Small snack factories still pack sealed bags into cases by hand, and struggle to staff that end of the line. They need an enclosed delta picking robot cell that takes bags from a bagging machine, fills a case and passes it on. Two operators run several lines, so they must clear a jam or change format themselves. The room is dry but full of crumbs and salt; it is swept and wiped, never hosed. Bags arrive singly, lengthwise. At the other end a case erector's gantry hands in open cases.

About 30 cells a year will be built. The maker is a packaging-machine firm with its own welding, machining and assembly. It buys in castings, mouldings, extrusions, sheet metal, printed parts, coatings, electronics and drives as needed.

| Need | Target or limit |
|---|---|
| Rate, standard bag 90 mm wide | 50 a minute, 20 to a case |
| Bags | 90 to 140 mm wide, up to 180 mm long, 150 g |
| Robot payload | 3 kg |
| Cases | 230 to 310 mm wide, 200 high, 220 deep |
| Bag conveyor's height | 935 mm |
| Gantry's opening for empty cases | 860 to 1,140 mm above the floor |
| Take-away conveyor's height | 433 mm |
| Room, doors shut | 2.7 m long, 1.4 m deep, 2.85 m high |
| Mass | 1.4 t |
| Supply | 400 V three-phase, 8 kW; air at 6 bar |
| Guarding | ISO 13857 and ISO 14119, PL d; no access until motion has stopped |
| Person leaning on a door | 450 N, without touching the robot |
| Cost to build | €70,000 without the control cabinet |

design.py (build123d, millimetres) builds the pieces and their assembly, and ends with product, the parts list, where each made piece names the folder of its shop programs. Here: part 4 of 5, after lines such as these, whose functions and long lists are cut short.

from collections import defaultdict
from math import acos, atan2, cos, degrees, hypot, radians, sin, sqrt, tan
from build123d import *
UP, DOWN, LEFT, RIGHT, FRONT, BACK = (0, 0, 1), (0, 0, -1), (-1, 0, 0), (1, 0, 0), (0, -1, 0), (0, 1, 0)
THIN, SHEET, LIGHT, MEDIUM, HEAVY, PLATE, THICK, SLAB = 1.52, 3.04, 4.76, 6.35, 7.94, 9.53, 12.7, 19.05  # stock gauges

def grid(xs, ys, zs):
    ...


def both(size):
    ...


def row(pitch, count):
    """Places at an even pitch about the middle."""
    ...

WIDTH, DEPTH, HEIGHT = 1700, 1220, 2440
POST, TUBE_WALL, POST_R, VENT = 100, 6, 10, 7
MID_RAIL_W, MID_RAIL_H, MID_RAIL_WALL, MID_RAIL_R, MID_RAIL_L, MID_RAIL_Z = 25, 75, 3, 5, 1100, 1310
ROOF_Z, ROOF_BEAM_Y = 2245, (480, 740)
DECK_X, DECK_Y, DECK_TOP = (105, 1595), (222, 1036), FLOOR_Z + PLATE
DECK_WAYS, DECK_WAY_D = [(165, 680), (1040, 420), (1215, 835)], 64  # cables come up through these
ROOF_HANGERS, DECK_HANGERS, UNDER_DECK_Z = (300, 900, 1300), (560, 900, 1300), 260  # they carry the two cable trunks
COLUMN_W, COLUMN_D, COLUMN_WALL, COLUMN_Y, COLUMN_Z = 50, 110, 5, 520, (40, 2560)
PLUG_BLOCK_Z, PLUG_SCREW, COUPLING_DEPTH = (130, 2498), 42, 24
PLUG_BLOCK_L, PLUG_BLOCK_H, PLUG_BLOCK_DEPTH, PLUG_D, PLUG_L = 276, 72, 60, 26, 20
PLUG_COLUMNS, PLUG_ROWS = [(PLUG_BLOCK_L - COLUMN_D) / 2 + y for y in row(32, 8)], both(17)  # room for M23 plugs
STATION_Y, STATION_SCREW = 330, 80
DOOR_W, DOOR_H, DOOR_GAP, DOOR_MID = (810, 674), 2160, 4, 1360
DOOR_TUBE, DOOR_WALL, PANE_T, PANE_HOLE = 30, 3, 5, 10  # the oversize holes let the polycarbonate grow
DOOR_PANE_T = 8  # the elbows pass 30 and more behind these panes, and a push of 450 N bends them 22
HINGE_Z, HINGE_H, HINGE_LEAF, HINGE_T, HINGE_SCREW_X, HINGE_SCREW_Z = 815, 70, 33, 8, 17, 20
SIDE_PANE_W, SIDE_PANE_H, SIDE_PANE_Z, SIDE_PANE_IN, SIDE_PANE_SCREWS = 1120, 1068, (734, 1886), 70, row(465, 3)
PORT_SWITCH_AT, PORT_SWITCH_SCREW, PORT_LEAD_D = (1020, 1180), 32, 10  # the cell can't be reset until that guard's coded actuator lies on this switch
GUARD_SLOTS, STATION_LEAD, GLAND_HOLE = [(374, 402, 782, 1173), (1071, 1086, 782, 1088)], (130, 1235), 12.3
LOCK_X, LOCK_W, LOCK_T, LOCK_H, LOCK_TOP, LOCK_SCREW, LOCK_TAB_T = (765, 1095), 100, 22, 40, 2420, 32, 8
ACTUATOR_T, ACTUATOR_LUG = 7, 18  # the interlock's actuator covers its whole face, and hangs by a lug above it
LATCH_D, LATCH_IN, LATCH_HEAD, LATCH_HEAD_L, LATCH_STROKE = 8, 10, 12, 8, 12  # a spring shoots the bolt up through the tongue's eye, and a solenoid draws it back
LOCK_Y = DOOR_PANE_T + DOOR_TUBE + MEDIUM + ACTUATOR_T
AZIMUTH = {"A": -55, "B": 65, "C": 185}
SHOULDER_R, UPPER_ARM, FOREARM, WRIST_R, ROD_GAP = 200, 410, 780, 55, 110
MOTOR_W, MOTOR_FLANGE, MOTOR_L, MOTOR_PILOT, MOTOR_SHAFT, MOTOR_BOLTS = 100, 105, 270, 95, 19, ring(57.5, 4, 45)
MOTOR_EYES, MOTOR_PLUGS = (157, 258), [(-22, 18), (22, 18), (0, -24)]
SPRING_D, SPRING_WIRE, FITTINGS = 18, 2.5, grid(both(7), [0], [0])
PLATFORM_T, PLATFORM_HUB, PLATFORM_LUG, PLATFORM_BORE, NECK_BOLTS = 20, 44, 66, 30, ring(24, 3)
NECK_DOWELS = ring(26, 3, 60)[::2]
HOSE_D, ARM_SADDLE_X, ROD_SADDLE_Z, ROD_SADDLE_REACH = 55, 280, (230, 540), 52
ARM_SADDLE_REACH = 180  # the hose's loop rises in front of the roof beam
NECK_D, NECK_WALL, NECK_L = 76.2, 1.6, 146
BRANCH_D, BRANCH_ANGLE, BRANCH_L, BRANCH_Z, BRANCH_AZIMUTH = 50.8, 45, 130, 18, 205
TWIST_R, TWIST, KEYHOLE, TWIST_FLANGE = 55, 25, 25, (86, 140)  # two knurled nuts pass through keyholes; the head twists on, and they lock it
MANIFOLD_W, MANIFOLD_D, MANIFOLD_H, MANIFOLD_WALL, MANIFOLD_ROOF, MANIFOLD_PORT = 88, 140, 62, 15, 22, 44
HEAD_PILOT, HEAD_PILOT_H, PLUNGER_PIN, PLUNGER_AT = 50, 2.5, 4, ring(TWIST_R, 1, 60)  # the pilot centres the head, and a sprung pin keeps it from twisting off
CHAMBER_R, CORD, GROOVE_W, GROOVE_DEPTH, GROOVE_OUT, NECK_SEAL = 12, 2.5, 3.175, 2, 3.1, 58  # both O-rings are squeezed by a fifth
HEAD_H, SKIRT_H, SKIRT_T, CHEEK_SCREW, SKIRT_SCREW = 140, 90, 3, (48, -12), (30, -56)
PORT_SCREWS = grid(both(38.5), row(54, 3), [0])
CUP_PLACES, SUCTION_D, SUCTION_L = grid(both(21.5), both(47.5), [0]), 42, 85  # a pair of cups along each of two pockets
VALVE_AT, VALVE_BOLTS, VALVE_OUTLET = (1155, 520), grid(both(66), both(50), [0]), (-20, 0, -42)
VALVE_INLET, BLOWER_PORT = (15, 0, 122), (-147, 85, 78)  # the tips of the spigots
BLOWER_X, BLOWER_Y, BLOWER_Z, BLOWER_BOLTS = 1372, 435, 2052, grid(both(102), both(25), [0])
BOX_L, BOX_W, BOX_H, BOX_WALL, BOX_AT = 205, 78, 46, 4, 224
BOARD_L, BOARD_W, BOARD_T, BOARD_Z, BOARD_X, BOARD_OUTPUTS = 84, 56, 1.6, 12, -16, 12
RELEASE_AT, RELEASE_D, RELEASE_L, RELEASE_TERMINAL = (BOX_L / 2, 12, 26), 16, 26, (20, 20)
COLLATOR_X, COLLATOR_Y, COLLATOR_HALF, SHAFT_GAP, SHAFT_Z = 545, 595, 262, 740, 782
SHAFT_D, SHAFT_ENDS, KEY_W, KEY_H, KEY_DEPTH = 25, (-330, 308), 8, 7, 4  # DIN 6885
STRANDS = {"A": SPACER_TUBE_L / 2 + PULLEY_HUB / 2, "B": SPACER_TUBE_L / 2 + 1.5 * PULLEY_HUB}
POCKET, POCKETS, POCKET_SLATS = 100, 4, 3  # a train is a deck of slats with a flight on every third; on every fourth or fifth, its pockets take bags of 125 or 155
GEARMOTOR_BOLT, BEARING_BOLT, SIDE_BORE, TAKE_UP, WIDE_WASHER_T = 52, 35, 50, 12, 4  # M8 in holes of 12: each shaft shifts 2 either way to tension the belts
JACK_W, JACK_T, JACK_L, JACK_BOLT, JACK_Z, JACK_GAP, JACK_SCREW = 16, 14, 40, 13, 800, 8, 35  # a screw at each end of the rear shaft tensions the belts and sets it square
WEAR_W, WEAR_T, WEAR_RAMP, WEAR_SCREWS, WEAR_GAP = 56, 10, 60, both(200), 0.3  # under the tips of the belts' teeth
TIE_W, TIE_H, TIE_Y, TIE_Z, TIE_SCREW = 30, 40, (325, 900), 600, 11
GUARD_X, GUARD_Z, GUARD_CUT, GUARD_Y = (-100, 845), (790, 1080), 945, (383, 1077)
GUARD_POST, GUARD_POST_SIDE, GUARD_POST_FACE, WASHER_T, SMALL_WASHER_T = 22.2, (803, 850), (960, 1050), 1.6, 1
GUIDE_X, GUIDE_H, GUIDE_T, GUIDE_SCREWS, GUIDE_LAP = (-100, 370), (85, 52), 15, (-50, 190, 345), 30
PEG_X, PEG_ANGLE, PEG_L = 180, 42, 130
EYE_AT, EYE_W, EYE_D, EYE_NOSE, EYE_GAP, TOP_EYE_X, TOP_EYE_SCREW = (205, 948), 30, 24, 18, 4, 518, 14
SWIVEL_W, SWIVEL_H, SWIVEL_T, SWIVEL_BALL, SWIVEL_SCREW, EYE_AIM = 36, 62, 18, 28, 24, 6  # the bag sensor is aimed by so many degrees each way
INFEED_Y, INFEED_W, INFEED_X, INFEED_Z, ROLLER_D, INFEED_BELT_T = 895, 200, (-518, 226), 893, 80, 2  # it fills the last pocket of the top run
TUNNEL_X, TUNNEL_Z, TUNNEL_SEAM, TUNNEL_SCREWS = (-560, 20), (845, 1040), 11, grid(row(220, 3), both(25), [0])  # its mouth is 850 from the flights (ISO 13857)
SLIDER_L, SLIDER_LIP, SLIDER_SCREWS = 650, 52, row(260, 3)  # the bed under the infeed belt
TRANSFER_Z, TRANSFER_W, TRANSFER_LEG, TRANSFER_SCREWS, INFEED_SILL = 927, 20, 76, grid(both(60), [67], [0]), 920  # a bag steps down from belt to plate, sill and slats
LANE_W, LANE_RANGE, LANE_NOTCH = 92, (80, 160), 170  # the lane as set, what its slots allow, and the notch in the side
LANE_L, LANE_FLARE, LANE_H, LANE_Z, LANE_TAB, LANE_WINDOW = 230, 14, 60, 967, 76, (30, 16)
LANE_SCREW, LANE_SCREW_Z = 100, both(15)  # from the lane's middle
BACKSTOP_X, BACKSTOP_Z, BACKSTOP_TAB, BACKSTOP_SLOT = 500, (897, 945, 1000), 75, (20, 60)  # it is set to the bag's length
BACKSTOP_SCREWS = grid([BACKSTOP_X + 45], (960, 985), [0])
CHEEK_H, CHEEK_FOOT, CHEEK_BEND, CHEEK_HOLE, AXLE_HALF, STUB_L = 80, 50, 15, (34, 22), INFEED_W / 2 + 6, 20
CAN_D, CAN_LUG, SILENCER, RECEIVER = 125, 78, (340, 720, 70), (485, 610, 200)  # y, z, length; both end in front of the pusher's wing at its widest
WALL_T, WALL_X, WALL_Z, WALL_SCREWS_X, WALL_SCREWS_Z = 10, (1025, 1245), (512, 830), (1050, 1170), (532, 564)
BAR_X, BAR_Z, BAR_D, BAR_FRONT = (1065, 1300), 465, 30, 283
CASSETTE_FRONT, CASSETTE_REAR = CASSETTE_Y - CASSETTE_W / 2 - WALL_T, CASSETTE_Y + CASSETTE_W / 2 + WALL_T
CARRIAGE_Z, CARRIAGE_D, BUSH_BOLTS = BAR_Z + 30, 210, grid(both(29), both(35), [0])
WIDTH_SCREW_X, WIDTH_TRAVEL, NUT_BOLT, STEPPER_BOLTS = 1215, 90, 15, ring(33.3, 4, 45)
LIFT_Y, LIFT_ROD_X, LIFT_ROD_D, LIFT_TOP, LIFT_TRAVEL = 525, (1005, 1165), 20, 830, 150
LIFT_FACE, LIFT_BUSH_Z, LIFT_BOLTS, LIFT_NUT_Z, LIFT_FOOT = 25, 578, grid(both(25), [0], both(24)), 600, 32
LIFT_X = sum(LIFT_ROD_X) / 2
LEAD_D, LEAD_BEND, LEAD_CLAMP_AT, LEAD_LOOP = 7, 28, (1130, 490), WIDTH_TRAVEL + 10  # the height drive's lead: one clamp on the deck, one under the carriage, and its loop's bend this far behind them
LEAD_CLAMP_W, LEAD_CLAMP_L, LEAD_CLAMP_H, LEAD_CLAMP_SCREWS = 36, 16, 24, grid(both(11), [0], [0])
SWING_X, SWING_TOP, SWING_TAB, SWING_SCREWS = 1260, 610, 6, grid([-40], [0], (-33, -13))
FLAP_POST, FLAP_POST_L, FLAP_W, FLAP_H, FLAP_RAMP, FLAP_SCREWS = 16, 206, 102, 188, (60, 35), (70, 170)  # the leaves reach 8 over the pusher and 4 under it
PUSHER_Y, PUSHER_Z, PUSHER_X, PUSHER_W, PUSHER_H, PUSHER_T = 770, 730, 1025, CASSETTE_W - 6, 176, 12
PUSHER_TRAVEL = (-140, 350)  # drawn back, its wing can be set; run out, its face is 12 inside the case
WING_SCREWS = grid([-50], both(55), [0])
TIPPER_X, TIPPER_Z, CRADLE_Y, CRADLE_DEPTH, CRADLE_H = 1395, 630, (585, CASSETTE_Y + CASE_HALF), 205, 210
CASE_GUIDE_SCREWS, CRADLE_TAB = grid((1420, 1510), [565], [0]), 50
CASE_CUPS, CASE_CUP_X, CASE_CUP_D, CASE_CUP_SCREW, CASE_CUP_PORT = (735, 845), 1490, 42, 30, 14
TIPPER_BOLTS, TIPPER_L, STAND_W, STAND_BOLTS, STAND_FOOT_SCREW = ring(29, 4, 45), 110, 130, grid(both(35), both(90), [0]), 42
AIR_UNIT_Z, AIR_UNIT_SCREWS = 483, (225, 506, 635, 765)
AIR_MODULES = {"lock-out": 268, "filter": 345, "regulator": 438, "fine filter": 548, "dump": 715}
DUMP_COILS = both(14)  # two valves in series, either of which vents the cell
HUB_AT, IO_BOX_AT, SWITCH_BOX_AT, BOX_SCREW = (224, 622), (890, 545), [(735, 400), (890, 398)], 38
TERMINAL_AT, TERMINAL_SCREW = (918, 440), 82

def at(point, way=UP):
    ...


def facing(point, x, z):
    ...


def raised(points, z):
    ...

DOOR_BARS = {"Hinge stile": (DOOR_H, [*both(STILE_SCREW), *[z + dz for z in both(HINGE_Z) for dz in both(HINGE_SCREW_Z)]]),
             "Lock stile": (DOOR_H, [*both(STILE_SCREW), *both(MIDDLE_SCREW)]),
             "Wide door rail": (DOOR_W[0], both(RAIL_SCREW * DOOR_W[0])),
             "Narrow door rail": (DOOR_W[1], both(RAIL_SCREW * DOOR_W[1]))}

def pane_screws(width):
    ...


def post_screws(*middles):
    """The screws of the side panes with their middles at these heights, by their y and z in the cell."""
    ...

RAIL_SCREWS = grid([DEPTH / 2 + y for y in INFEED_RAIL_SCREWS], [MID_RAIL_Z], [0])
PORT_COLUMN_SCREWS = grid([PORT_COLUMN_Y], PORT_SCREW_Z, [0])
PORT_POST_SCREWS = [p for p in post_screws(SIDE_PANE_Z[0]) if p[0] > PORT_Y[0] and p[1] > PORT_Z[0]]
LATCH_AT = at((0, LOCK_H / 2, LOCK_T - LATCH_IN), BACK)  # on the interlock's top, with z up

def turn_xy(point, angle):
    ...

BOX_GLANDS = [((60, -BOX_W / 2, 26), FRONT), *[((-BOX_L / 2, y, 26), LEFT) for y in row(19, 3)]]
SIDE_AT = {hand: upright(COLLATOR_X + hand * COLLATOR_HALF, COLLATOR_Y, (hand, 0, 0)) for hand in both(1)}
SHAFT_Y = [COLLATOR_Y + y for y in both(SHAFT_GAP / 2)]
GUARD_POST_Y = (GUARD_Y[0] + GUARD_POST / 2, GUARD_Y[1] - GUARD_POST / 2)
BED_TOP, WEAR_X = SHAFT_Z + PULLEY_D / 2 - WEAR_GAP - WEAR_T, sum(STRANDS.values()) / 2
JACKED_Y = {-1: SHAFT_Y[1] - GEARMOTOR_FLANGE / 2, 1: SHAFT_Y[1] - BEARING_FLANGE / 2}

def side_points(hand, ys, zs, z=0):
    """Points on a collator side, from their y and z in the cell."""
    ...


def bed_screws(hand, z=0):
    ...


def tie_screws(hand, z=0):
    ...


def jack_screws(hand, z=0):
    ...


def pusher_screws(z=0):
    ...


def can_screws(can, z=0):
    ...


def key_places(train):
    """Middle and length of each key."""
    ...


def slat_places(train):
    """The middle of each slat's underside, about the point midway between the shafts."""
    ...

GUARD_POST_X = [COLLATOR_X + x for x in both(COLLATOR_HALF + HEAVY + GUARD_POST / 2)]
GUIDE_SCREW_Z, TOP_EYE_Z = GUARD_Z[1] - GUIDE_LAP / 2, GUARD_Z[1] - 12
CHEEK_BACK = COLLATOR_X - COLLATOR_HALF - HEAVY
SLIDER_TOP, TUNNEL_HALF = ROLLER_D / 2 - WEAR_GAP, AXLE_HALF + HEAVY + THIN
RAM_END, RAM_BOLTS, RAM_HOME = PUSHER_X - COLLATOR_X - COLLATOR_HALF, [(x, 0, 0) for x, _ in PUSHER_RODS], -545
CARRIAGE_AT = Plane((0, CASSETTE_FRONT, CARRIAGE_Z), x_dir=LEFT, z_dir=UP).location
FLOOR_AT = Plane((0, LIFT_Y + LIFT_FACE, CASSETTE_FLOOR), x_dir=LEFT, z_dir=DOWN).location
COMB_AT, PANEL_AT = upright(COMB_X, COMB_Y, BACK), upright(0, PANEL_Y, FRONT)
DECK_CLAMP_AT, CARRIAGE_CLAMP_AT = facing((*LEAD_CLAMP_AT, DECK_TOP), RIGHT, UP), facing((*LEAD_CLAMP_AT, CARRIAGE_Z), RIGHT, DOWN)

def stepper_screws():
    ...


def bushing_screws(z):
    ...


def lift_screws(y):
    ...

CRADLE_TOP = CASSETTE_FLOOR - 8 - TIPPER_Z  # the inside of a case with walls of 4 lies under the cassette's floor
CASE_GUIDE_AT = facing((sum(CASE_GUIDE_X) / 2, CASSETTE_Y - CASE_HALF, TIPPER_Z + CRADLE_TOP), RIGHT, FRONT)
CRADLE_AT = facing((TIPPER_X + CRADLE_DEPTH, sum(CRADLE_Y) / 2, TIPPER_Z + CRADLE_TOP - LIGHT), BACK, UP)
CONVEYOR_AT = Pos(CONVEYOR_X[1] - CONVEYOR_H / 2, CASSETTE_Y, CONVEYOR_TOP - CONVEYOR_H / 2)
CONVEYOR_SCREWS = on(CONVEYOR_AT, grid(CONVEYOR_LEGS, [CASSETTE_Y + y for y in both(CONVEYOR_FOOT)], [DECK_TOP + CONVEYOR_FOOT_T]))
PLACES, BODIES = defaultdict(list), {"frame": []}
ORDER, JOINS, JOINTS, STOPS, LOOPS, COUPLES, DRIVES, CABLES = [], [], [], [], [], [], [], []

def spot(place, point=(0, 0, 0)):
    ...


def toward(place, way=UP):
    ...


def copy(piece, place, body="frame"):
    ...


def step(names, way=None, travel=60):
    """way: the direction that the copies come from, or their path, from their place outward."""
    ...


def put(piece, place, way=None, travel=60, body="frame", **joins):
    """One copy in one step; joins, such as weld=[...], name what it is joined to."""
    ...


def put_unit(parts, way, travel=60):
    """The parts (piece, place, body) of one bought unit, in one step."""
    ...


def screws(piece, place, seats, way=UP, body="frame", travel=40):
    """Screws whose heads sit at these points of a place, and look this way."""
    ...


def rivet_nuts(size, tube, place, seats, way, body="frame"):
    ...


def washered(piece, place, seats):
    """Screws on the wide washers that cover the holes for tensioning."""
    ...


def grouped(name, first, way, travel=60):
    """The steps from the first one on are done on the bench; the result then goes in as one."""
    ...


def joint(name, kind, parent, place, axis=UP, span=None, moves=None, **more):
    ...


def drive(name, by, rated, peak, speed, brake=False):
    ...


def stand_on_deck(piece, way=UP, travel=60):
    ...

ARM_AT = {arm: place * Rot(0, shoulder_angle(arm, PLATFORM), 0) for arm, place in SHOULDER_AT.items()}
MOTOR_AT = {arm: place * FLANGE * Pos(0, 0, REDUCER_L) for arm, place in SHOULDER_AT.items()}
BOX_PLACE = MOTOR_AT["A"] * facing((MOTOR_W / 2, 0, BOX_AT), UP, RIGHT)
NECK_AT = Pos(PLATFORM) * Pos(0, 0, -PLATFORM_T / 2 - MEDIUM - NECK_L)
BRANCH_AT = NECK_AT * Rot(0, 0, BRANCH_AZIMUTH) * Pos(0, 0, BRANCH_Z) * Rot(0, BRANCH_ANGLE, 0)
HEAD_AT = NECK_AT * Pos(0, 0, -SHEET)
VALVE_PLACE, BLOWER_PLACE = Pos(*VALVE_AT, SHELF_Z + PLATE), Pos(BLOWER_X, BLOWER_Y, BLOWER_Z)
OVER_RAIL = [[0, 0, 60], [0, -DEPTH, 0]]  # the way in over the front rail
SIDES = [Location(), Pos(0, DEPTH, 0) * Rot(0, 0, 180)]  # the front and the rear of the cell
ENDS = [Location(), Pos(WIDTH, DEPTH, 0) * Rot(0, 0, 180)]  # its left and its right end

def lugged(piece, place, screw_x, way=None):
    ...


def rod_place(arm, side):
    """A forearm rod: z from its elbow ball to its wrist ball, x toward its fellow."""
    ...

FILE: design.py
def build_head():
    body, start = "platform", len(ORDER)
    tube = put("Neck tube", NECK_AT * Rot(0, 0, BRANCH_AZIMUTH), body=body)  # TIG welds
    cap = NECK_AT * Pos(0, 0, NECK_L) * Rot(0, 0, AZIMUTH["A"])
    branch = put("Neck branch", BRANCH_AT, toward(BRANCH_AT), body=body, weld=[tube])
    lid = put("Neck cap", cap, UP, body=body, weld=[tube])
    put("Neck flange", HEAD_AT, DOWN, body=body, weld=[tube])
    put("Dowel 6x16", cap * Pos(NECK_DOWELS[0]), UP, 20, body, press=[lid])
    put("Diamond pin 6x16", cap * Pos(NECK_DOWELS[1]) * facing((0, 0, MEDIUM), BACK, DOWN), UP, 20, body, glue=[lid])  # with retaining compound
    screws("Index plunger", HEAD_AT, raised(PLUNGER_AT, SHEET), UP, body, 12)
    step([copy("Push in fitting", cap * Pos(p), body) for p in raised(FITTINGS, MEDIUM)], UP, 20)
    put("Hose cuff", BRANCH_AT * Pos(0, 0, BRANCH_L), toward(BRANCH_AT), body=body, clamp=[branch])
    grouped("neck", start, DOWN, 30)
    between_arms = [[0, 0, 60], [round(v) for v in turn_xy((DEPTH, 0, 0), AZIMUTH["A"] - 60)]]
    step([copy("Cap screw M5x25, thread lock", cap * Pos(p), body) for p in raised(NECK_BOLTS, MEDIUM + PLATFORM_T)], between_arms)
    start, ports = len(ORDER), HEAD_AT * Pos(0, 0, -MANIFOLD_H - MEDIUM)
    put("Manifold", HEAD_AT, body=body)
    screws("Threaded insert", HEAD_AT, grid([0], both(TWIST_R), [0]), UP, body)  # inserts and studs with thread lock
    screws("Stud M6x30", HEAD_AT, grid([0], both(TWIST_R), [17]), UP, body)
    put("Neck seal", HEAD_AT * Pos(0, 0, CORD / 2 - GROOVE_DEPTH), UP, body=body)
    put("Chamber seal", HEAD_AT * Pos(0, 0, GROOVE_DEPTH - CORD / 2 - MANIFOLD_H), DOWN, body=body)
    put("Port plate", ports, DOWN, body=body)
    screws("Cap screw M4x16", ports, PORT_SCREWS, DOWN, body)
    step([copy("Suction cup", ports * Pos(p), body) for p in CUP_PLACES], DOWN, 20)
    for side in both(1):
        skirt = HEAD_AT * facing((0, side * MANIFOLD_D / 2, 0), (-side, 0, 0), (0, side, 0))
        put("Head skirt", skirt, toward(skirt), body=body)
        screws("Button screw M4x12", skirt, grid(both(SKIRT_SCREW[0]), [SKIRT_SCREW[1]], [SKIRT_T]), UP, body)
    for side in both(1):
        cheek = HEAD_AT * facing((side * MANIFOLD_W / 2, 0, 0), (0, side, 0), (side, 0, 0))
        put("Head cheek", cheek, toward(cheek), body=body)
        screws("Cap screw M4x16", cheek, grid(both(CHEEK_SCREW[0]), [CHEEK_SCREW[1]], [LIGHT]), UP, body)
    grouped("suction head", start, DOWN, 30)  # at a change of format the nuts stay on, and pass through the keyholes
    step([copy("Knurled nut", HEAD_AT * Pos(0, y, SHEET), body) for y in both(TWIST_R)], UP, 20)


def build_shaft(train, y):
    """A shaft drives the strands of its own train; those of the other train idle on it."""
    body, place, other = f"pocket belt {train}", facing((COLLATOR_X, y, SHAFT_Z), UP, RIGHT), "B" if train == "A" else "A"
    motor = SIDE_AT[-1] * Pos(side_points(-1, [y], [SHAFT_Z], HEAVY)[0])
    by = put_unit([("Gear motor", motor), ("Gear motor output", motor * Rot(0, 0, 90), body)], LEFT, 30)
    washered("Cap screw M8x25, thread lock", motor, grid(both(GEARMOTOR_BOLT), both(GEARMOTOR_BOLT), [10]))
    start = len(ORDER)
    shaft = put("Front shaft" if train == "A" else "Rear shaft", place, body=body)
    put("Spacer tube", place, RIGHT, 520, body)
    for z, _ in key_places(train):
        put("Key", place * Pos(SHAFT_D / 2 - KEY_DEPTH, 0, z), UP, 10, body, press=[shaft])
    wheels = {}
    for strand in STRANDS:
        for side in both(1):
            seat, way, idler = place * Pos(0, 0, side * STRANDS[strand]), (side, 0, 0), f"idler {other}{(side + 3) // 2}"
            if strand == train:
                wheels[strand, side] = put("Drive pulley", seat, way, 150, body)
            else:
                wheels[strand, side] = put_unit([("Idler pulley", seat, idler), ("Idler race", seat, body)], way, 150)[0]
                joint(idler, "hinge", "frame", seat)
    grouped(f"shaft {train}", start, RIGHT, 90)
    joint(body, "hinge", "frame", place)
    drive(body, by, 22, 60, 1200)
    return wheels

def build_collator():
    stand_on_deck("Left collator side")
    front, rear = build_shaft("A", SHAFT_Y[0]), build_shaft("B", SHAFT_Y[1])
    stand_on_deck("Cable plate", [[0, 200, 0], [0, 0, 60], [-300, 0, 0]])
    start, bed = len(ORDER), Pos(COLLATOR_X, COLLATOR_Y, BED_TOP)
    put("Collator bed", bed * Rot(0, 0, 90))
    step([copy("Wear strip", bed * facing((x, 0, WEAR_T / 2), LEFT, BACK)) for x in both(WEAR_X)], UP)
    screws("Cap screw M5x12", bed, grid(both(WEAR_X), WEAR_SCREWS, [-LIGHT]), DOWN)
    grouped("bed", start, UP)
    screws("Cap screw M5x16", SIDE_AT[-1], bed_screws(-1, HEAVY))
    middle = Pos(COLLATOR_X, COLLATOR_Y, SHAFT_Z)
    for train, piece in zip(STRANDS, ("Inner pocket belt", "Outer pocket belt")):
        for side in both(1):
            belt, pair = copy(piece, middle * Pos(side * STRANDS[train], 0, 0)), [rear[train, side], front[train, side]][:: 1 if train == "A" else -1]
            ORDER.append({"put": [belt], "in_place": "opened"})  # laid between the pulleys' flanges, and closed at its clip joint
            COUPLES.append({"follows": f"idler {train}{(side + 3) // 2}", "drive": f"pocket belt {train}", "between": pair, "belt": belt})
    for train in STRANDS:
        for k, place in enumerate(slat_places(train)):
            put("Slat" if k % POCKET_SLATS else "Flight", middle * place, toward(place), 20)
            screws("Button screw M5x8, thread lock", middle * place, grid(both(STRANDS[train]), [0], [SHEET]), travel=20)
    step([copy("Tie bar", facing((COLLATOR_X, y, TIE_Z), UP, RIGHT)) for y in TIE_Y], RIGHT)
    screws("Cap screw M6x20", SIDE_AT[-1], tie_screws(-1, HEAVY))
    pusher = SIDE_AT[1] * Pos(side_points(1, [PUSHER_Y], [PUSHER_Z])[0])
    by = put_unit([("Pusher body", pusher), ("Pusher ram", pusher, "pusher")], RIGHT, 260)
    stand_on_deck("Right collator side", [[RAM_END + 20, 0, 0], *OVER_RAIL])
    screws("Cap screw M6x20", SIDE_AT[1], tie_screws(1, HEAVY) + pusher_screws(HEAVY))
    screws("Cap screw M5x16", SIDE_AT[1], bed_screws(1, HEAVY))
    for train, y in zip(STRANDS, SHAFT_Y):
        bearing = SIDE_AT[1] * Pos(side_points(1, [y], [SHAFT_Z], HEAVY)[0])
        race = put_unit([("Flange bearing", bearing), ("Flange bearing race", bearing, f"pocket belt {train}")], RIGHT)[1]
        JOINS.append([race, "Front shaft-1" if train == "A" else "Rear shaft-1", "clamp"])
        washered("Cap screw M8x30, thread lock", bearing, grid(both(BEARING_BOLT), both(BEARING_BOLT), [14]))
    for hand in both(1):
        put("Jack block", SIDE_AT[hand] * facing(side_points(hand, [JACKED_Y[hand] - JACK_GAP - JACK_W / 2], [JACK_Z], HEAVY + JACK_T / 2)[0], RIGHT, BACK), (hand, 0, 0), 20)
        screws("Cap screw M6x20", SIDE_AT[hand], jack_screws(hand, HEAVY + JACK_T))
        screws("Cap screw M6x35, thread lock", SIDE_AT[hand], side_points(hand, [JACKED_Y[hand] - JACK_SCREW], [JACK_Z], HEAVY + JACK_T / 2 - 1), (-hand, 0, 0))
    for piece, vessel in (("Exhaust silencer", SILENCER), ("Air receiver", RECEIVER)):
        put(piece, SIDE_AT[1] * Pos(side_points(1, vessel[:1], vessel[1:2], HEAVY)[0]), RIGHT)
        screws("Cap screw M6x16", SIDE_AT[1], can_screws(vessel, HEAVY + 10))
    put("Pusher plate", pusher * Pos(0, 0, RAM_END), RIGHT, body="pusher")
    screws("Countersunk screw M6x20, thread lock", pusher, raised(RAM_BOLTS, RAM_END + PUSHER_T), UP, "pusher")
    wing = put("Pusher wing", pusher * Pos(0, 0, RAM_END - LIGHT), FRONT, PUSHER_W, "pusher wing")
    clamps = screws("Cap screw M6x16", pusher, raised(WING_SCREWS, RAM_END - LIGHT), DOWN, "pusher")
    # The plate passes at every width; it runs with the floor lowered and a case on the cups.
    joint("pusher", "slide", "frame", pusher, UP, list(PUSHER_TRAVEL), after={"front cassette door": 90, "rear cassette door": 90})
    drive("pusher", by, 300, 600, 500)
    joint("pusher wing", "slide", "pusher", pusher * Pos(0, 0, RAM_END), LEFT, [0, WIDTH_TRAVEL], after={"pusher": PUSHER_TRAVEL[0]}, holds_by=[clamps[0], wing])
    STOPS.extend({"joint": "pusher wing", "at": end, "between": [wing, clamps[0]]} for end in (0, WIDTH_TRAVEL))


def build_infeed():
    transfer = facing((CHEEK_BACK, INFEED_Y, TRANSFER_Z), BACK, LEFT)
    put("Transfer plate", transfer, LEFT)
    screws("Button screw M5x8, thread lock", transfer, raised(TRANSFER_SCREWS, THIN))
    start, (tail, nose) = len(ORDER), [at((x, INFEED_Y, INFEED_Z), BACK) for x in INFEED_X]
    cheeks = [facing((CHEEK_BACK, INFEED_Y + side * AXLE_HALF, INFEED_Z), (0, 0, -side), (0, side, 0)) for side in both(1)]
    middle, tunnel = [Pos(sum(x) / 2, INFEED_Y, INFEED_Z) for x in (INFEED_X, TUNNEL_X)]
    bed = put("Slider bed", middle * facing((0, 0, SLIDER_TOP), RIGHT, DOWN))
    for side in both(1):
        rivet_nuts(5, bed, middle, grid(SLIDER_SCREWS, [side * AXLE_HALF], [0]), (0, side, 0))
    for side, cheek in zip(both(1), cheeks):
        put("Infeed cheek", cheek, (0, side, 0))
        screws("Cap screw M5x20", middle, grid(SLIDER_SCREWS, [side * (AXLE_HALF + HEAVY)], [0]), (0, side, 0))
        if side < 0:
            by = put_unit([("Drum motor stator", nose), ("Drum motor shell", nose, "infeed")], BACK)
            roller = put_unit([("Roller axle", tail), ("Roller shell", tail, "infeed tail")], BACK)[1]
            belt = put("Infeed belt", middle * facing((0, 0, 0), UP, BACK), BACK, INFEED_W + 30)
        screws("Thin nut", cheek, [(0, CHEEK_BACK - INFEED_X[1], HEAVY)])  # with thread lock
        screws("Cap screw M8x20, thread lock", cheek, [(0, CHEEK_BACK - INFEED_X[0], HEAVY)])
    for piece, z, way in (("Tunnel pan", TUNNEL_Z[0], UP), ("Tunnel hood", TUNNEL_Z[1], DOWN)):
        put(piece, tunnel * facing((0, 0, z - INFEED_Z), RIGHT, way), tuple(-Vector(way)))
    for side in both(1):
        screws("Button screw M5x8, thread lock", tunnel, [(x, side * TUNNEL_HALF, z) for x, z, _ in TUNNEL_SCREWS], (0, side, 0))
    grouped("infeed unit", start, LEFT, 400)
    for side, cheek in zip(both(1), cheeks):
        screws("Cap screw M6x16, thread lock", cheek, grid(both(CHEEK_HOLE[1]), [HEAVY], [CHEEK_HOLE[0]]), BACK)
        lane, seats = facing((CHEEK_BACK, INFEED_Y + side * LANE_W / 2, LANE_Z), (0, 0, side), LEFT), grid(LANE_SCREW_Z, [LANE_SCREW - LANE_W / 2], [SHEET])
        put("Lane guide", lane, UP)
        screws("Washer M5", lane, seats)
        screws("Cap screw M5x10", lane, raised(seats, SHEET + SMALL_WASHER_T))
    joint("infeed", "hinge", "frame", nose)
    joint("infeed tail", "hinge", "frame", tail)
    COUPLES.append({"follows": "infeed tail", "drive": "infeed", "between": [roller, by[1]], "belt": belt})
    drive("infeed", by, 2.5, 5, 1700)


def build_collator_guards():
    for hand, x in zip(both(1), GUARD_POST_X):
        step([copy("Guard post", Pos(x, y, GUARD_Z[0])) for y in GUARD_POST_Y], (hand, 0, 0), 30)
        screws("Washer M6", SIDE_AT[hand], side_points(hand, GUARD_POST_Y, GUARD_POST_SIDE, HEAVY + GUARD_POST))  # they keep the screws' tips off the bed
        screws("Cap screw M6x30", SIDE_AT[hand], side_points(hand, GUARD_POST_Y, GUARD_POST_SIDE, HEAVY + GUARD_POST + WASHER_T))
    front, rear = [facing((0, y, 0), RIGHT, FRONT) for y in (GUARD_Y[0], GUARD_Y[1] + SHEET)]
    for place, face, way in ((front, SHEET, UP), (rear, 0, DOWN)):
        put("Collator guard", place, UP, 160)
        screws("Button screw M6x12", place, grid(GUARD_POST_X, GUARD_POST_FACE, [face]), way)
    put("Backstop", facing((BACKSTOP_X, sum(GUARD_Y) / 2, BACKSTOP_Z[0]), UP, RIGHT), UP, 200)
    for place, face, way in ((front, SHEET, 1), (rear, 0, -1)):
        screws("Cap screw M5x16", place, raised(BACKSTOP_SCREWS, face), (0, 0, way))
        screws("Lock nut", place, raised(BACKSTOP_SCREWS, face - 2 * way * SHEET), (0, 0, -way))
    guide = front * Pos(0, GUARD_Z[1], -GUIDE_T)
    put("Infeed guide", guide, UP)
    screws("Button screw M6x16", front, grid(GUIDE_SCREWS, [GUIDE_SCREW_Z], [SHEET]))
    lever = guide * Pos(PEG_X, 22, GUIDE_T) * Rot(0, 0, PEG_ANGLE)
    put("Guide lever", lever, FRONT)
    screws("Button screw M6x20", lever, grid((0, 22), [0], [MEDIUM]))
    put("Lever knob", lever * Pos(PEG_L - 26, 0, MEDIUM), FRONT, 20)
    eye = front * Pos(TOP_EYE_X, TOP_EYE_Z, SHEET)
    put("Height sensor", eye, FRONT)
    screws("Cap screw M5x16", eye, grid(both(TOP_EYE_SCREW), [0], [6]))
    screws("Lock nut", eye, grid(both(TOP_EYE_SCREW), [0], [-SHEET]), DOWN)
    start, swivel, foot = len(ORDER), front * Pos(*EYE_AT, SHEET + SWIVEL_T / 2), -SWIVEL_T / 2
    pair = put_unit([("Sensor swivel", swivel), ("Swivel ball", swivel, "bag sensor")], None)
    put("Bag sensor", swivel, FRONT, body="bag sensor")
    grouped("bag sensor", start, FRONT)
    screws("Cap screw M5x16", swivel, grid([0], both(SWIVEL_SCREW), [foot + 6]))
    screws("Lock nut", swivel, grid([0], both(SWIVEL_SCREW), [foot - SHEET]), DOWN)
    joint("bag sensor", "ball", "frame", swivel, UP, list(both(EYE_AIM)), holds_by=pair)


def build_cassette_door(name, body, y, side):
    """side: 1 for the front door, whose leaf points to the rear."""
    place, face = Pos(SWING_X, y, SWING_TOP), -side * SWING_TAB / 2
    by = put_unit([("Door actuator", place, body), ("Door actuator shaft", place, name)], RIGHT)
    screws("Cap screw M5x16", place, [(x, face, z) for x, _, z in SWING_SCREWS], (0, -side, 0), body)
    start, post_at = len(ORDER), place * Pos(0, 0, 2)
    leaf = post_at * facing((-FLAP_POST / 2, 0, sum(FLAP_SCREWS) / 2), (0, side, 0), LEFT)
    put("Flap post", post_at, body=name)
    put("Cassette door", leaf, LEFT, body=name)
    screws("Button screw M5x8, thread lock", post_at, grid([-FLAP_POST / 2 - THIN], [0], FLAP_SCREWS), LEFT, name)
    grouped(name, start, UP, 30)
    screws("Set screw M4x5, thread lock", post_at, [(FLAP_POST / 2, 0, 11)], RIGHT, name)
    joint(name, "hinge", body, place, (0, 0, -side), [0, 90])
    drive(name, by, 2, 2.5, 360)


def clamp_lead(place, body="frame"):
    put("Cable clamp", place, toward(place), body=body)
    screws("Cap screw M6x30, thread lock", place, raised(LEAD_CLAMP_SCREWS, LEAD_CLAMP_H), UP, body)


def build_cassette():
    width, height, cell = "cassette width", "cassette height", Location()
    clamp_lead(DECK_CLAMP_AT)
    stand_on_deck("Front bar support")
    step([copy("Guide bar", at((x, BAR_FRONT, BAR_Z), BACK)) for x in BAR_X], UP)
    screws("Cap screw M10x25", cell, grid(BAR_X, [BAR_FRONT - HEAVY], [BAR_Z]), FRONT)
    step([copy("Bar bushing", Pos(x, LIFT_Y, CARRIAGE_Z), width) for x in BAR_X], BACK, 440)
    stand_on_deck("Rear bar support")
    screws("Cap screw M10x25", cell, grid(BAR_X, [CASSETTE_REAR + HEAVY], [BAR_Z]), BACK)
    by = put_unit([("Width drive", facing((WIDTH_SCREW_X, CASSETTE_REAR, BAR_Z), RIGHT, FRONT)), ("Width nut", Pos(WIDTH_SCREW_X, LIFT_Y - 25, CARRIAGE_Z), width)], UP, 160)
    screws("Cap screw M5x16", Pos(0, HEAVY, 0), stepper_screws(), BACK)
    joint(width, "slide", "frame", Pos(WIDTH_SCREW_X, LIFT_Y, BAR_Z), FRONT, [0, WIDTH_TRAVEL])
    drive(width, by, 400, 500, 25)
    start, top = len(ORDER), CARRIAGE_Z + HEAVY
    put("Carriage", CARRIAGE_AT, body=width)
    step([copy("Lift rod", Pos(x, LIFT_Y, top), width) for x in LIFT_ROD_X], UP)
    screws("Cap screw M8x20", cell, grid(LIFT_ROD_X, [LIFT_Y], [CARRIAGE_Z]), DOWN, width)
    clamp_lead(CARRIAGE_CLAMP_AT, width)
    put("Cassette wall", facing((0, CASSETTE_FRONT + WALL_T, 0), RIGHT, FRONT), BACK, body=width)
    screws("Pane screw", cell, grid(WALL_SCREWS_X, [CASSETTE_FRONT + WALL_T], WALL_SCREWS_Z), BACK, width)
    grouped("carriage", start, UP)
    screws("Cap screw M6x20", cell, bushing_screws(top), UP, width)
    screws("Cap screw M5x16", cell, grid([WIDTH_SCREW_X + x for x in both(NUT_BOLT)], [LIFT_Y - 25], [top]), UP, width)
    put("Cassette wall", facing((0, CASSETTE_REAR, 0), RIGHT, FRONT), UP, 100)
    screws("Pane screw", cell, grid(WALL_SCREWS_X, [CASSETTE_REAR - WALL_T], WALL_SCREWS_Z), FRONT)
    build_cassette_door("front cassette door", width, CASSETTE_FRONT - SWING_TAB / 2, 1)
    build_cassette_door("rear cassette door", "frame", CASSETTE_REAR + SWING_TAB / 2, -1)
    by = put_unit([("Height drive", Pos(LIFT_X, LIFT_Y, top), width), ("Height nut", Pos(LIFT_X, LIFT_Y, LIFT_NUT_Z), height)], UP)
    screws("Cap screw M5x12", Pos(LIFT_X, LIFT_Y, top), grid(both(LIFT_FOOT), [0], [6]), UP, width)
    step([copy("Lift bushing", Pos(x, LIFT_Y, LIFT_BUSH_Z), height) for x in LIFT_ROD_X], UP, 310)
    put("Cassette floor", FLOOR_AT, UP, 320, height)
    screws("Cap screw M5x16", cell, lift_screws(LIFT_Y + LIFT_FACE - 10), FRONT, height)
    put("Lift tie", Pos(LIFT_X, LIFT_Y, LIFT_TOP), UP, body=width)
    screws("Cap screw M8x20", cell, grid(LIFT_ROD_X, [LIFT_Y], [LIFT_TOP + PLATE]), UP, width)
    joint(height, "slide", width, Pos(LIFT_X, LIFT_Y, LIFT_NUT_Z), UP, [0, LIFT_TRAVEL])
    drive(height, by, 400, 500, 60)
    stand_on_deck("Comb", OVER_RAIL)


def build_tipper():
    place = facing((TIPPER_X, CRADLE_Y[1] + MEDIUM, TIPPER_Z), RIGHT, FRONT)
    by = put_unit([("Case conveyor", CONVEYOR_AT), ("Case conveyor shaft", CONVEYOR_AT, "case conveyor")], UP)
    screws("Cap screw M6x16", CONVEYOR_AT, CONVEYOR_SCREWS)
    joint("case conveyor", "hinge", "frame", CONVEYOR_AT, BACK)  # it takes the full case off the tipped cradle, and runs it out through the lower window
    drive("case conveyor", by, 0.6, 1.2, 1800)
    stand_on_deck("Tipper stand")
    by = put_unit([("Tipper actuator", place), ("Tipper flange", place, "tipper")], UP, 280)
    screws("Cap screw M8x20", place, raised(STAND_BOLTS, -TIPPER_L - HEAVY), DOWN)
    start = len(ORDER)
    cheek = put("Cradle cheek", place, body="tipper")
    put("Cradle", CRADLE_AT, FRONT, body="tipper", weld=[cheek])
    for y in CASE_CUPS:
        cup = Pos(CASE_CUP_X, y, TIPPER_Z + CRADLE_TOP - LIGHT)
        put("Case cup", cup, DOWN, 20, "tipper")
        screws("Button screw M5x8, thread lock", cup, grid(both(CASE_CUP_SCREW), [0], [-4]), DOWN, "tipper")
    grouped("cradle", start, [[0, 0, 320], [-30, 0, 0], [0, -DEPTH, 0]])
    screws("Countersunk screw M6x16, thread lock", place, raised(TIPPER_BOLTS, MEDIUM), UP, "tipper")
    foot = Pos(0, 0, TIPPER_Z + CRADLE_TOP + SHEET)
    put("Case guide", CASE_GUIDE_AT, UP, body="tipper")
    screws("Washer M6", foot, CASE_GUIDE_SCREWS, UP, "tipper")
    screws("Cap screw M6x12", foot, raised(CASE_GUIDE_SCREWS, WASHER_T), UP, "tipper")
    joint("tipper", "hinge", "frame", place, DOWN, [0, 90])
    drive("tipper", by, 60, 70, 90)


def build_air_panel():
    stand_on_deck("Air panel", [[0, -40, 0], [0, 0, 40], [0, -DEPTH, 0]])
    face = PANEL_AT * Pos(0, -DECK_TOP, LIGHT)
    line = face * Pos(0, AIR_UNIT_Z, 0)
    over, under = lambda module: line * at((AIR_MODULES[module], 28, 32.5), BACK), lambda module: line * at((AIR_MODULES[module], -28, 32.5), FRONT)
    put_unit([("Air unit", line), ("Lock out knob", over("lock-out")), ("Regulator knob", under("regulator")),
              *[("Dump valve coil", line * facing((AIR_MODULES["dump"] + x, 28, 32.5), RIGHT, BACK)) for x in DUMP_COILS],
              *[("Filter bowl", under(module)) for module in ("lock-out", "filter", "fine filter")]], OVER_RAIL)
    screws("Cap screw M5x12", line, grid(AIR_UNIT_SCREWS, [26], [6]))
    for piece, where in (*[("Pressure switch", p) for p in SWITCH_BOX_AT], ("Sensor hub", HUB_AT), ("Valve box", IO_BOX_AT)):
        lugged(piece, face * Pos(*where, 0), BOX_SCREW, [[0, -70, 0], *OVER_RAIL] if piece == "Pressure switch" else None)
    lugged("Valve terminal", facing((*TERMINAL_AT, DECK_TOP), BACK, UP), TERMINAL_SCREW)


def door_name(rear, right):
    return f"{('front', 'rear')[rear]} {('left', 'right')[right]} door"


def build_interlock(rear, right):
    """Locked by its spring, also without power; the safety controller unlocks it."""
    lock, body = Pos(LOCK_X[right], 0, 0) * SIDES[rear] * facing((0, LOCK_Y + LOCK_T, LOCK_TOP - LOCK_H / 2), RIGHT, FRONT), f"{door_name(rear, right)} lock"
    pair = put_unit([("Interlock", lock), ("Interlock bolt", lock * LATCH_AT, body)], toward(lock))
    screws("Cap screw M5x16", lock, grid(both(LOCK_SCREW), [0], [8]))
    joint(body, "slide", "frame", lock * LATCH_AT, DOWN, [0, LATCH_STROKE])
    drive(body, pair, 8, 15, 100)


def build_door(rear, right):
    """It has no handle: once its bolt is drawn back, it is pulled by its bottom rail."""
    width, start = DOOR_W[right], len(ORDER)
    body, lock_number = door_name(rear, right), 2 * rear + right + 1
    turn = [[Rot(0, 0, 0), Rot(0, 180, 0)], [Rot(180, 0, 0), Rot(0, 0, 180)]][rear][right]
    door = Pos((POST + DOOR_GAP, WIDTH - POST - DOOR_GAP)[right], rear * DEPTH, DOOR_MID) * turn
    half, out, size = DOOR_TUBE / 2, toward(door, FRONT), ("Wide", "Narrow")[right]
    bars = door * Pos(0, DOOR_PANE_T + half, 0)
    stiles = [put("Hinge stile", bars * Pos(half, 0, 0), body=body)]
    rails = [put(f"{size} door rail", bars * Pos(width / 2, 0, end * (DOOR_H / 2 - half)) * Rot(0, 90 * end, 0), out, body=body, weld=stiles) for end in both(1)]
    stiles.append(put("Lock stile", bars * Pos(width - half, 0, 0) * Rot(0, 180, 0), out, body=body, weld=rails))
    lug, inward = Pos(LOCK_X[right], 0, 0) * SIDES[rear] * facing((0, LOCK_Y, LOCK_TOP + ACTUATOR_LUG / 2), RIGHT, FRONT), toward(door, BACK)
    put("Actuator pad", lug * Pos(0, 0, ACTUATOR_T), inward, body=body, weld=[rails[toward(door)[2] > 0]])
    target = put("Interlock actuator", lug, inward, body=body)
    screws("Button screw M5x12, thread lock", lug, grid(both(LOCK_SCREW), [0], [0]), DOWN, body)
    for bar in stiles + rails:
        piece, number = bar.split("-")
        rivet_nuts(6, bar, PLACES[piece][int(number) - 1], grid([0], [-half], DOOR_BARS[piece][1]), FRONT, body)
    pane = door * facing((0, DOOR_PANE_T, 0), RIGHT, FRONT)
    put(f"{size} pane", pane, out, body=body)
    screws("Pane screw", pane, pane_screws(width), UP, body)
    hinges = [door * Pos(-DOOR_GAP / 2, -HINGE_T, z) for z in both(HINGE_Z)]
    for hinge in hinges:
        leaves = put_unit([("Hinge post leaf", hinge), ("Hinge door leaf", hinge, body)], out)
        screws("Countersunk screw M6x30", hinge, grid([HINGE_SCREW_X], [0], both(HINGE_SCREW_Z)), FRONT, body)
    grouped(body, start, out, 80)
    ORDER[-1]["aside"] = {f"Interlock bolt-{lock_number}": [0, 0, -LATCH_STROKE]}  # drawn back by the auxiliary release
    for hinge in hinges:
        screws("Countersunk screw M6x16", hinge, grid([-HINGE_SCREW_X], [0], both(HINGE_SCREW_Z)), FRONT)
    joint(body, "hinge", "frame", hinges[0], DOWN, [0, 180], after={f"{body} lock": LATCH_STROKE})
    STOPS.extend([{"joint": body, "at": 0, "between": [target, f"Interlock-{lock_number}"]}, {"joint": body, "at": 180, "between": leaves}])


def build_guards():
    for rear in (0, 1):
        for right in (0, 1):
            build_interlock(rear, right)
    infeed, case = [facing((x, 0, 0), BACK, RIGHT) for x in (-PANE_T, WIDTH)]
    stations = [end * facing((-x, STATION_Y, MID_RAIL_Z), BACK, LEFT) for end, x in zip(ENDS, (PANE_T, MID_RAIL_W))]  # one at the infeed, and one at the case windows
    for rail, station, face in zip(("Infeed rail-1", "Mid rail-1"), stations, (-PANE_T, 0)):
        rivet_nuts(5, rail, station, grid(both(STATION_SCREW), [0], [face]), UP)
    rivet_nuts(6, "Infeed rail-1", infeed, raised(RAIL_SCREWS, PANE_T), DOWN)
    put("Infeed pane", infeed, LEFT, 600)
    screws("Pane screw", infeed, post_screws(*SIDE_PANE_Z) + RAIL_SCREWS, DOWN)
    JOINS.extend([nut, "Column-1", "crimp"] for nut in screws("Long rivet nut M6", case, PORT_COLUMN_SCREWS))
    step([copy(piece, case) for piece in ("Case pane", "Side pane")], RIGHT, 120)
    screws("Pane screw", case, raised([p for p in post_screws(*SIDE_PANE_Z) if p not in PORT_POST_SCREWS], PANE_T))
    port = case * Pos(0, 0, PANE_T)
    put("Case port", port, RIGHT)
    screws("Countersunk screw M6x30", port, raised(PORT_COLUMN_SCREWS + PORT_POST_SCREWS, PLATE))
    lugged("Port switch", port * Pos(*PORT_SWITCH_AT, PLATE), PORT_SWITCH_SCREW)
    for station, screw in zip(stations, ("Cap screw M5x25", "Cap screw M5x20")):
        put_unit([("Button station", station), ("Stop button", station * Pos(-42, 0, 50))], toward(station))
        screws(screw, station, grid(both(STATION_SCREW), [0], [6]))
    for end in ENDS:
        put("Cable gland", end * at((-PANE_T, *STATION_LEAD), LEFT), toward(end, LEFT), 20)
        put("Gland nut", end * at((0, *STATION_LEAD), RIGHT), toward(end, RIGHT), 20)
    for rear in (0, 1):  # the rear doors are like those in front
        for right in (0, 1):
            build_door(rear, right)


# ======================================================================== cables and hoses

GREEN, YELLOW, BLACK, MILKY = "#86d23c rubber", "#d8c62a rubber", "black rubber", "#bdb4a6 plastic"
PLUG_X, OVER_BEAMS = WIDTH - COLUMN_W - PLUG_BLOCK_DEPTH - PLUG_L, ROOF_Z + POST + 40


def cable(d, finish, *corners, bend=None, bends=None):
    """Runs through corners, rounded as far as their spacing allows. A corner is a point of the frame, or (body, point); bends gives single corners, by their number, another radius."""
    bodies, points = zip(*[(c[0], Vector(c[1])) if isinstance(c[0], str) else ("frame", Vector(c)) for c in corners])
    ways = [(b - a).normalized() for a, b in zip(points, points[1:])]
    wishes = [0, *[(bends or {}).get(k, bend or 8 * d) * tan(radians(a.get_angle(b)) / 2) for k, (a, b) in enumerate(zip(ways, ways[1:]), 1)], 0]
    shares = [min(1, (q - p).length / (u + v + 1e-9)) for p, q, u, v in zip(points, points[1:], wishes, wishes[1:])]
    cuts = [0, *[wish * min(s, t) for wish, s, t in zip(wishes[1:], shares, shares[1:])], 0]
    through = []
    for k, way in enumerate(ways):
        for body, point in ((bodies[k], points[k] + way * cuts[k]), (bodies[k + 1], points[k + 1] - way * cuts[k + 1])):
            if not through or (point - Vector(through[-1][1])).length > 2:
                through.append([body, [round(v, 2) for v in point], [round(v, 4) for v in way]])
    CABLES.append({"d": d, "finish": finish, "through": through})

def socket(block_z, k, lead=0):
    """A point in front of one of a plug block's sockets."""
    tier, column = divmod(k, len(PLUG_COLUMNS))
    return PLUG_X - lead, COLUMN_Y + PLUG_COLUMNS[column], block_z + PLUG_ROWS[tier]


def lane(trunk_z, k):
    """Where that socket's cable lies in the hangers."""
    tier, column = divmod(k, len(PLUG_COLUMNS))
    return COLUMN_Y + row(12.5, len(PLUG_COLUMNS))[column], trunk_z + both(7)[tier]


def upper_socket(k, lead=60):
    return socket(PLUG_BLOCK_Z[1], k), socket(PLUG_BLOCK_Z[1], k, lead)


def lower_socket(k, lead=50):
    return socket(PLUG_BLOCK_Z[0], k), socket(PLUG_BLOCK_Z[0], k, lead)


def from_above(k, x, low=0):
    """From a socket of the upper block along the roof, and down onto the beams at x."""
    y, z = lane(PLUG_BLOCK_Z[1], k)
    return *upper_socket(k), (ROOF_HANGERS[-1] + 60, y, z), (min(x + 60, ROOF_HANGERS[-1] - 30), y, z), (x, y, OVER_BEAMS + low)


def from_below(k, way, x=0, y=0, lift=0):
    """From a socket of the lower block along under the deck, and up through one of its openings."""
    x, y, (trunk, high) = DECK_WAYS[way][0] + x, DECK_WAYS[way][1] + y, lane(UNDER_DECK_Z, k)
    last = min(hanger for hanger in DECK_HANGERS if hanger > x)
    return *lower_socket(k), (DECK_HANGERS[-1] + 70, trunk, high), (last - 60, trunk, high), *[(last - 110, trunk, high + lift)] * bool(lift), (x, y, high + lift), (x, y, DECK_TOP + 65)


def into(place, point, lead=60, way=UP):
    """The last stretch of a cable, into a socket that looks this way."""
    return spot(place, Vector(point) + Vector(way) * lead), spot(place, point)


def motor_plug(arm, k, lead=60):
    return into(MOTOR_AT[arm], (*MOTOR_PLUGS[k], MOTOR_L + (20, 20, 14)[k]), lead)


def box_gland(k, lead=40):
    """Through a gland of the brake box to its terminal on the board."""
    point, way = BOX_GLANDS[k]
    terminal = (BOARD_X + (BOARD_L / 2 - 2) * (-1 if k else 1), (0, *row(BOARD_OUTPUTS, 3))[k], BOARD_Z + BOARD_T + 4)
    inside = Vector(point) - Vector(way) * (12 if k else BOX_W / 2)
    return into(BOX_PLACE, Vector(point) + Vector(way) * 22, lead, way)[0], spot(BOX_PLACE, inside), *into(BOX_PLACE, terminal, 12, LEFT if k else RIGHT)


def wire_robot():
    cable(11, GREEN, *from_above(10, 1060), (1050, 330, 2380), (1010, 290, 2260), (1000, 290, 2075), (845, 290, 2075), (855, 290, 2400), (560, 270, 2400), (515, 255, 2230), (520, 150, 2080), *motor_plug("A", 0, 75), bend=80)
    cable(8, GREEN, *from_above(11, 620), (610, 345, 2360), (545, 250, 2350), (545, 240, 2230), (565, 110, 2080), *motor_plug("A", 1))
    cable(11, GREEN, *upper_socket(5, 75), (1495, 630, 2380), (1540, 620, 1960), (1500, 535, 1960), motor_plug("B", 0)[1], bend=50)
    cable(8, GREEN, *upper_socket(6, 100), (1470, 655, 2380), (1510, 655, 1960), *motor_plug("B", 1, 75), bend=40)
    cable(11, GREEN, *from_above(12, 740), (720, 320, 2380), (708, 300, 2120), (555, 300, 2120), (570, 300, 2430), (590, 900, 2430), (600, 910, 2160), (635, 1125, 2090), *motor_plug("C", 0, 85), bend=75)
    cable(8, GREEN, *from_above(13, 660), (630, 920, 2380), (580, 925, 2170), (595, 1120, 2090), *motor_plug("C", 1, 80))
    cable(9, GREEN, *from_above(0, 1180), (1160, 340, 2380), (1200, 320, 2260), (1245, 340, 2150), (1240, 420, BLOWER_Z), (BLOWER_X - 82, 420, BLOWER_Z))
    cable(5, BLACK, *from_above(1, 1090), (1085, 400, 2380), (1085, 400, 2070), (1085, VALVE_AT[1] - 65, 2070))
    cable(6, GREEN, *from_above(14, 520), (495, 280, 2380), (505, 215, 2200), (560, 150, 2130), *box_gland(0, 90), bend=24)
    cable(5, BLACK, *box_gland(3)[::-1], spot(MOTOR_AT["A"], (70, -70, 100)), spot(MOTOR_AT["A"], (20, -70, 330)), *motor_plug("A", 2, 45), bend=20)
    cable(5, GREEN, *box_gland(1, 30)[::-1], (880, 290, 2160), (875, 320, 2365), (1000, 600, 2365), (1540, 670, 2365), (1560, 660, 1918), *motor_plug("B", 2, 120))
    cable(5, GREEN, *box_gland(2, 50)[::-1], (893, 300, 2160), (886, 335, 2356), (860, 880, 2356), (680, 900, 2180), (660, 1150, 2100), *motor_plug("C", 2, 120))
    for k, (rear, x) in zip((2, 3, 4, 8), [(rear, x) for x in LOCK_X[::-1] for rear in (0, 1)]):
        lock = Pos(x, 0, LOCK_TOP - LOCK_H / 2 + 8) * SIDES[rear]
        gland = into(lock, (LOCK_W / 2 + 22, LOCK_Y + LOCK_T / 2, 0), 40, RIGHT)
        cable(5, YELLOW, *from_above(k, gland[0][0] + 60, 55), spot(lock, (LOCK_W / 2 + 70, 110, 32)), *gland, bend=20)
    to_station = [(36, 300, 2470), (36, STATION_LEAD[0], 2380), (36, *STATION_LEAD), (-46, *STATION_LEAD), (-46, STATION_Y, STATION_LEAD[1]), (-46, STATION_Y, MID_RAIL_Z - 34)]
    for end, start in zip(ENDS, (from_above(9, 90)[:-1], (*upper_socket(15), (1510, 860, 2490)))):
        cable(5, BLACK, *start, *[spot(end, p) for p in to_station], bend=20)
    y, z = PORT_SWITCH_AT
    cable(5, YELLOW, *upper_socket(7, 45), (1525, 830, 2470), (1664, 860, 2470), (1664, 1075, 2360), (1664, 1075, z + 120), (1664, y, z + 60), (1664, y, z), (WIDTH + PANE_T + PLATE, y, z), bend=20)
    (x, y, z), (u, v) = RELEASE_AT, RELEASE_TERMINAL
    cable(3, BLACK, *[spot(BOX_PLACE, p) for p in ((x - RELEASE_L, y, z), (x - RELEASE_L - 15, y, z), (BOARD_X + u + 30, 30, z), (BOARD_X + u, 33, z + 8), (BOARD_X + u, v + 4, BOARD_Z + BOARD_T + 4))], bend=10)


def pipe_robot():
    """The suction hose, and beside it the lines from the neck to the valve's vacuum switch and vacuum gauge."""
    arm = lambda *p: ("upper arm C", spot(ARM_AT["C"], p))
    rod = lambda *p: ("rod C2", spot(rod_place("C", 1), p))
    head = lambda place, *p: ("platform", spot(place, p))
    x, y = VALVE_AT[0] + VALVE_OUTLET[0], VALVE_AT[1]
    # Thin polyurethane on a wire helix, rated for a radius of one diameter; it loops beside the elbow, so that its length hardly changes.
    cable(HOSE_D, MILKY, spot(VALVE_PLACE, VALVE_OUTLET), (x, y, 1875), (860, 550, 1870), (700, 512, 1930), arm(ARM_SADDLE_X - 70, ARM_SADDLE_REACH, 0), arm(ARM_SADDLE_X + 10, ARM_SADDLE_REACH, 0),
          arm(ARM_SADDLE_X + 80, ARM_SADDLE_REACH, 15), rod(20, -ROD_SADDLE_REACH - 170, -80), rod(0, -ROD_SADDLE_REACH, ROD_SADDLE_Z[0] - 25),
          *[rod(0, -ROD_SADDLE_REACH, z) for z in ROD_SADDLE_Z], rod(0, -ROD_SADDLE_REACH, ROD_SADDLE_Z[1] + 70), head(BRANCH_AT, 0, 0, BRANCH_L + 70), head(BRANCH_AT, 0, 0, BRANCH_L), bend=170)
    cable(HOSE_D, MILKY, spot(VALVE_PLACE, VALVE_INLET), spot(BLOWER_PLACE, BLOWER_PORT))
    for k, fitting in enumerate(FITTINGS):
        port, lay = x - 20 + 16 * k, 9 * k
        cap = NECK_AT * Pos(0, 0, NECK_L + MEDIUM) * Rot(0, 0, AZIMUTH["A"]) * Pos(fitting)
        cable(6, BLACK, (port, y - 65, 2030), (port, y - 105, 2030), (port, y - 95, 1880 - lay), (1000, 490, 1845 - lay), (860, 505, 1860 - lay), (690, 465, 1925 - lay), *[arm(ARM_SADDLE_X + u, ARM_SADDLE_REACH + 40, -lay) for u in (-70, 100)],
              arm(UPPER_ARM + 10, ARM_SADDLE_REACH + 30 + lay, 30 - lay), rod(-30 - lay, -160 - lay, 70), *[rod(-42, -22 - lay, z) for z in ROD_SADDLE_Z], rod(-30, 25 - lay, FOREARM - 130), head(cap, 0, 0, 75 + lay), head(cap, 0, 0, 19))


def wire_height_drive():
    """Drag-chain cable. Between its two clamps it lies in a U that rolls along the deck, under the carriage, as the width changes."""
    (x, y), low, high, half = LEAD_CLAMP_AT, DECK_TOP + LEAD_CLAMP_H / 2, CARRIAGE_Z - LEAD_CLAMP_H / 2, LEAD_CLAMP_L / 2
    *supply, (way_x, way_y, _) = from_below(9, 1, 12, 10)
    plug, back, front = (LIFT_X, LIFT_Y - 23, 545), y + LEAD_LOOP + (high - low) / 2, y - 65
    carried = [(x, back, low), (x, back, high), (x, y + half, high), (x, y - half, high), (x, front, high), (LIFT_X, front, plug[2]), plug]
    fixed = [(way_x, way_y, low), (x, way_y, low), (x, y - half, low), (x, y + half, low)]
    cable(LEAD_D, BLACK, *supply, *fixed, *[("cassette width", p) for p in carried], bend=LEAD_BEND, bends={len(supply) + len(fixed) + k: (high - low) / 2 for k in (0, 1)})
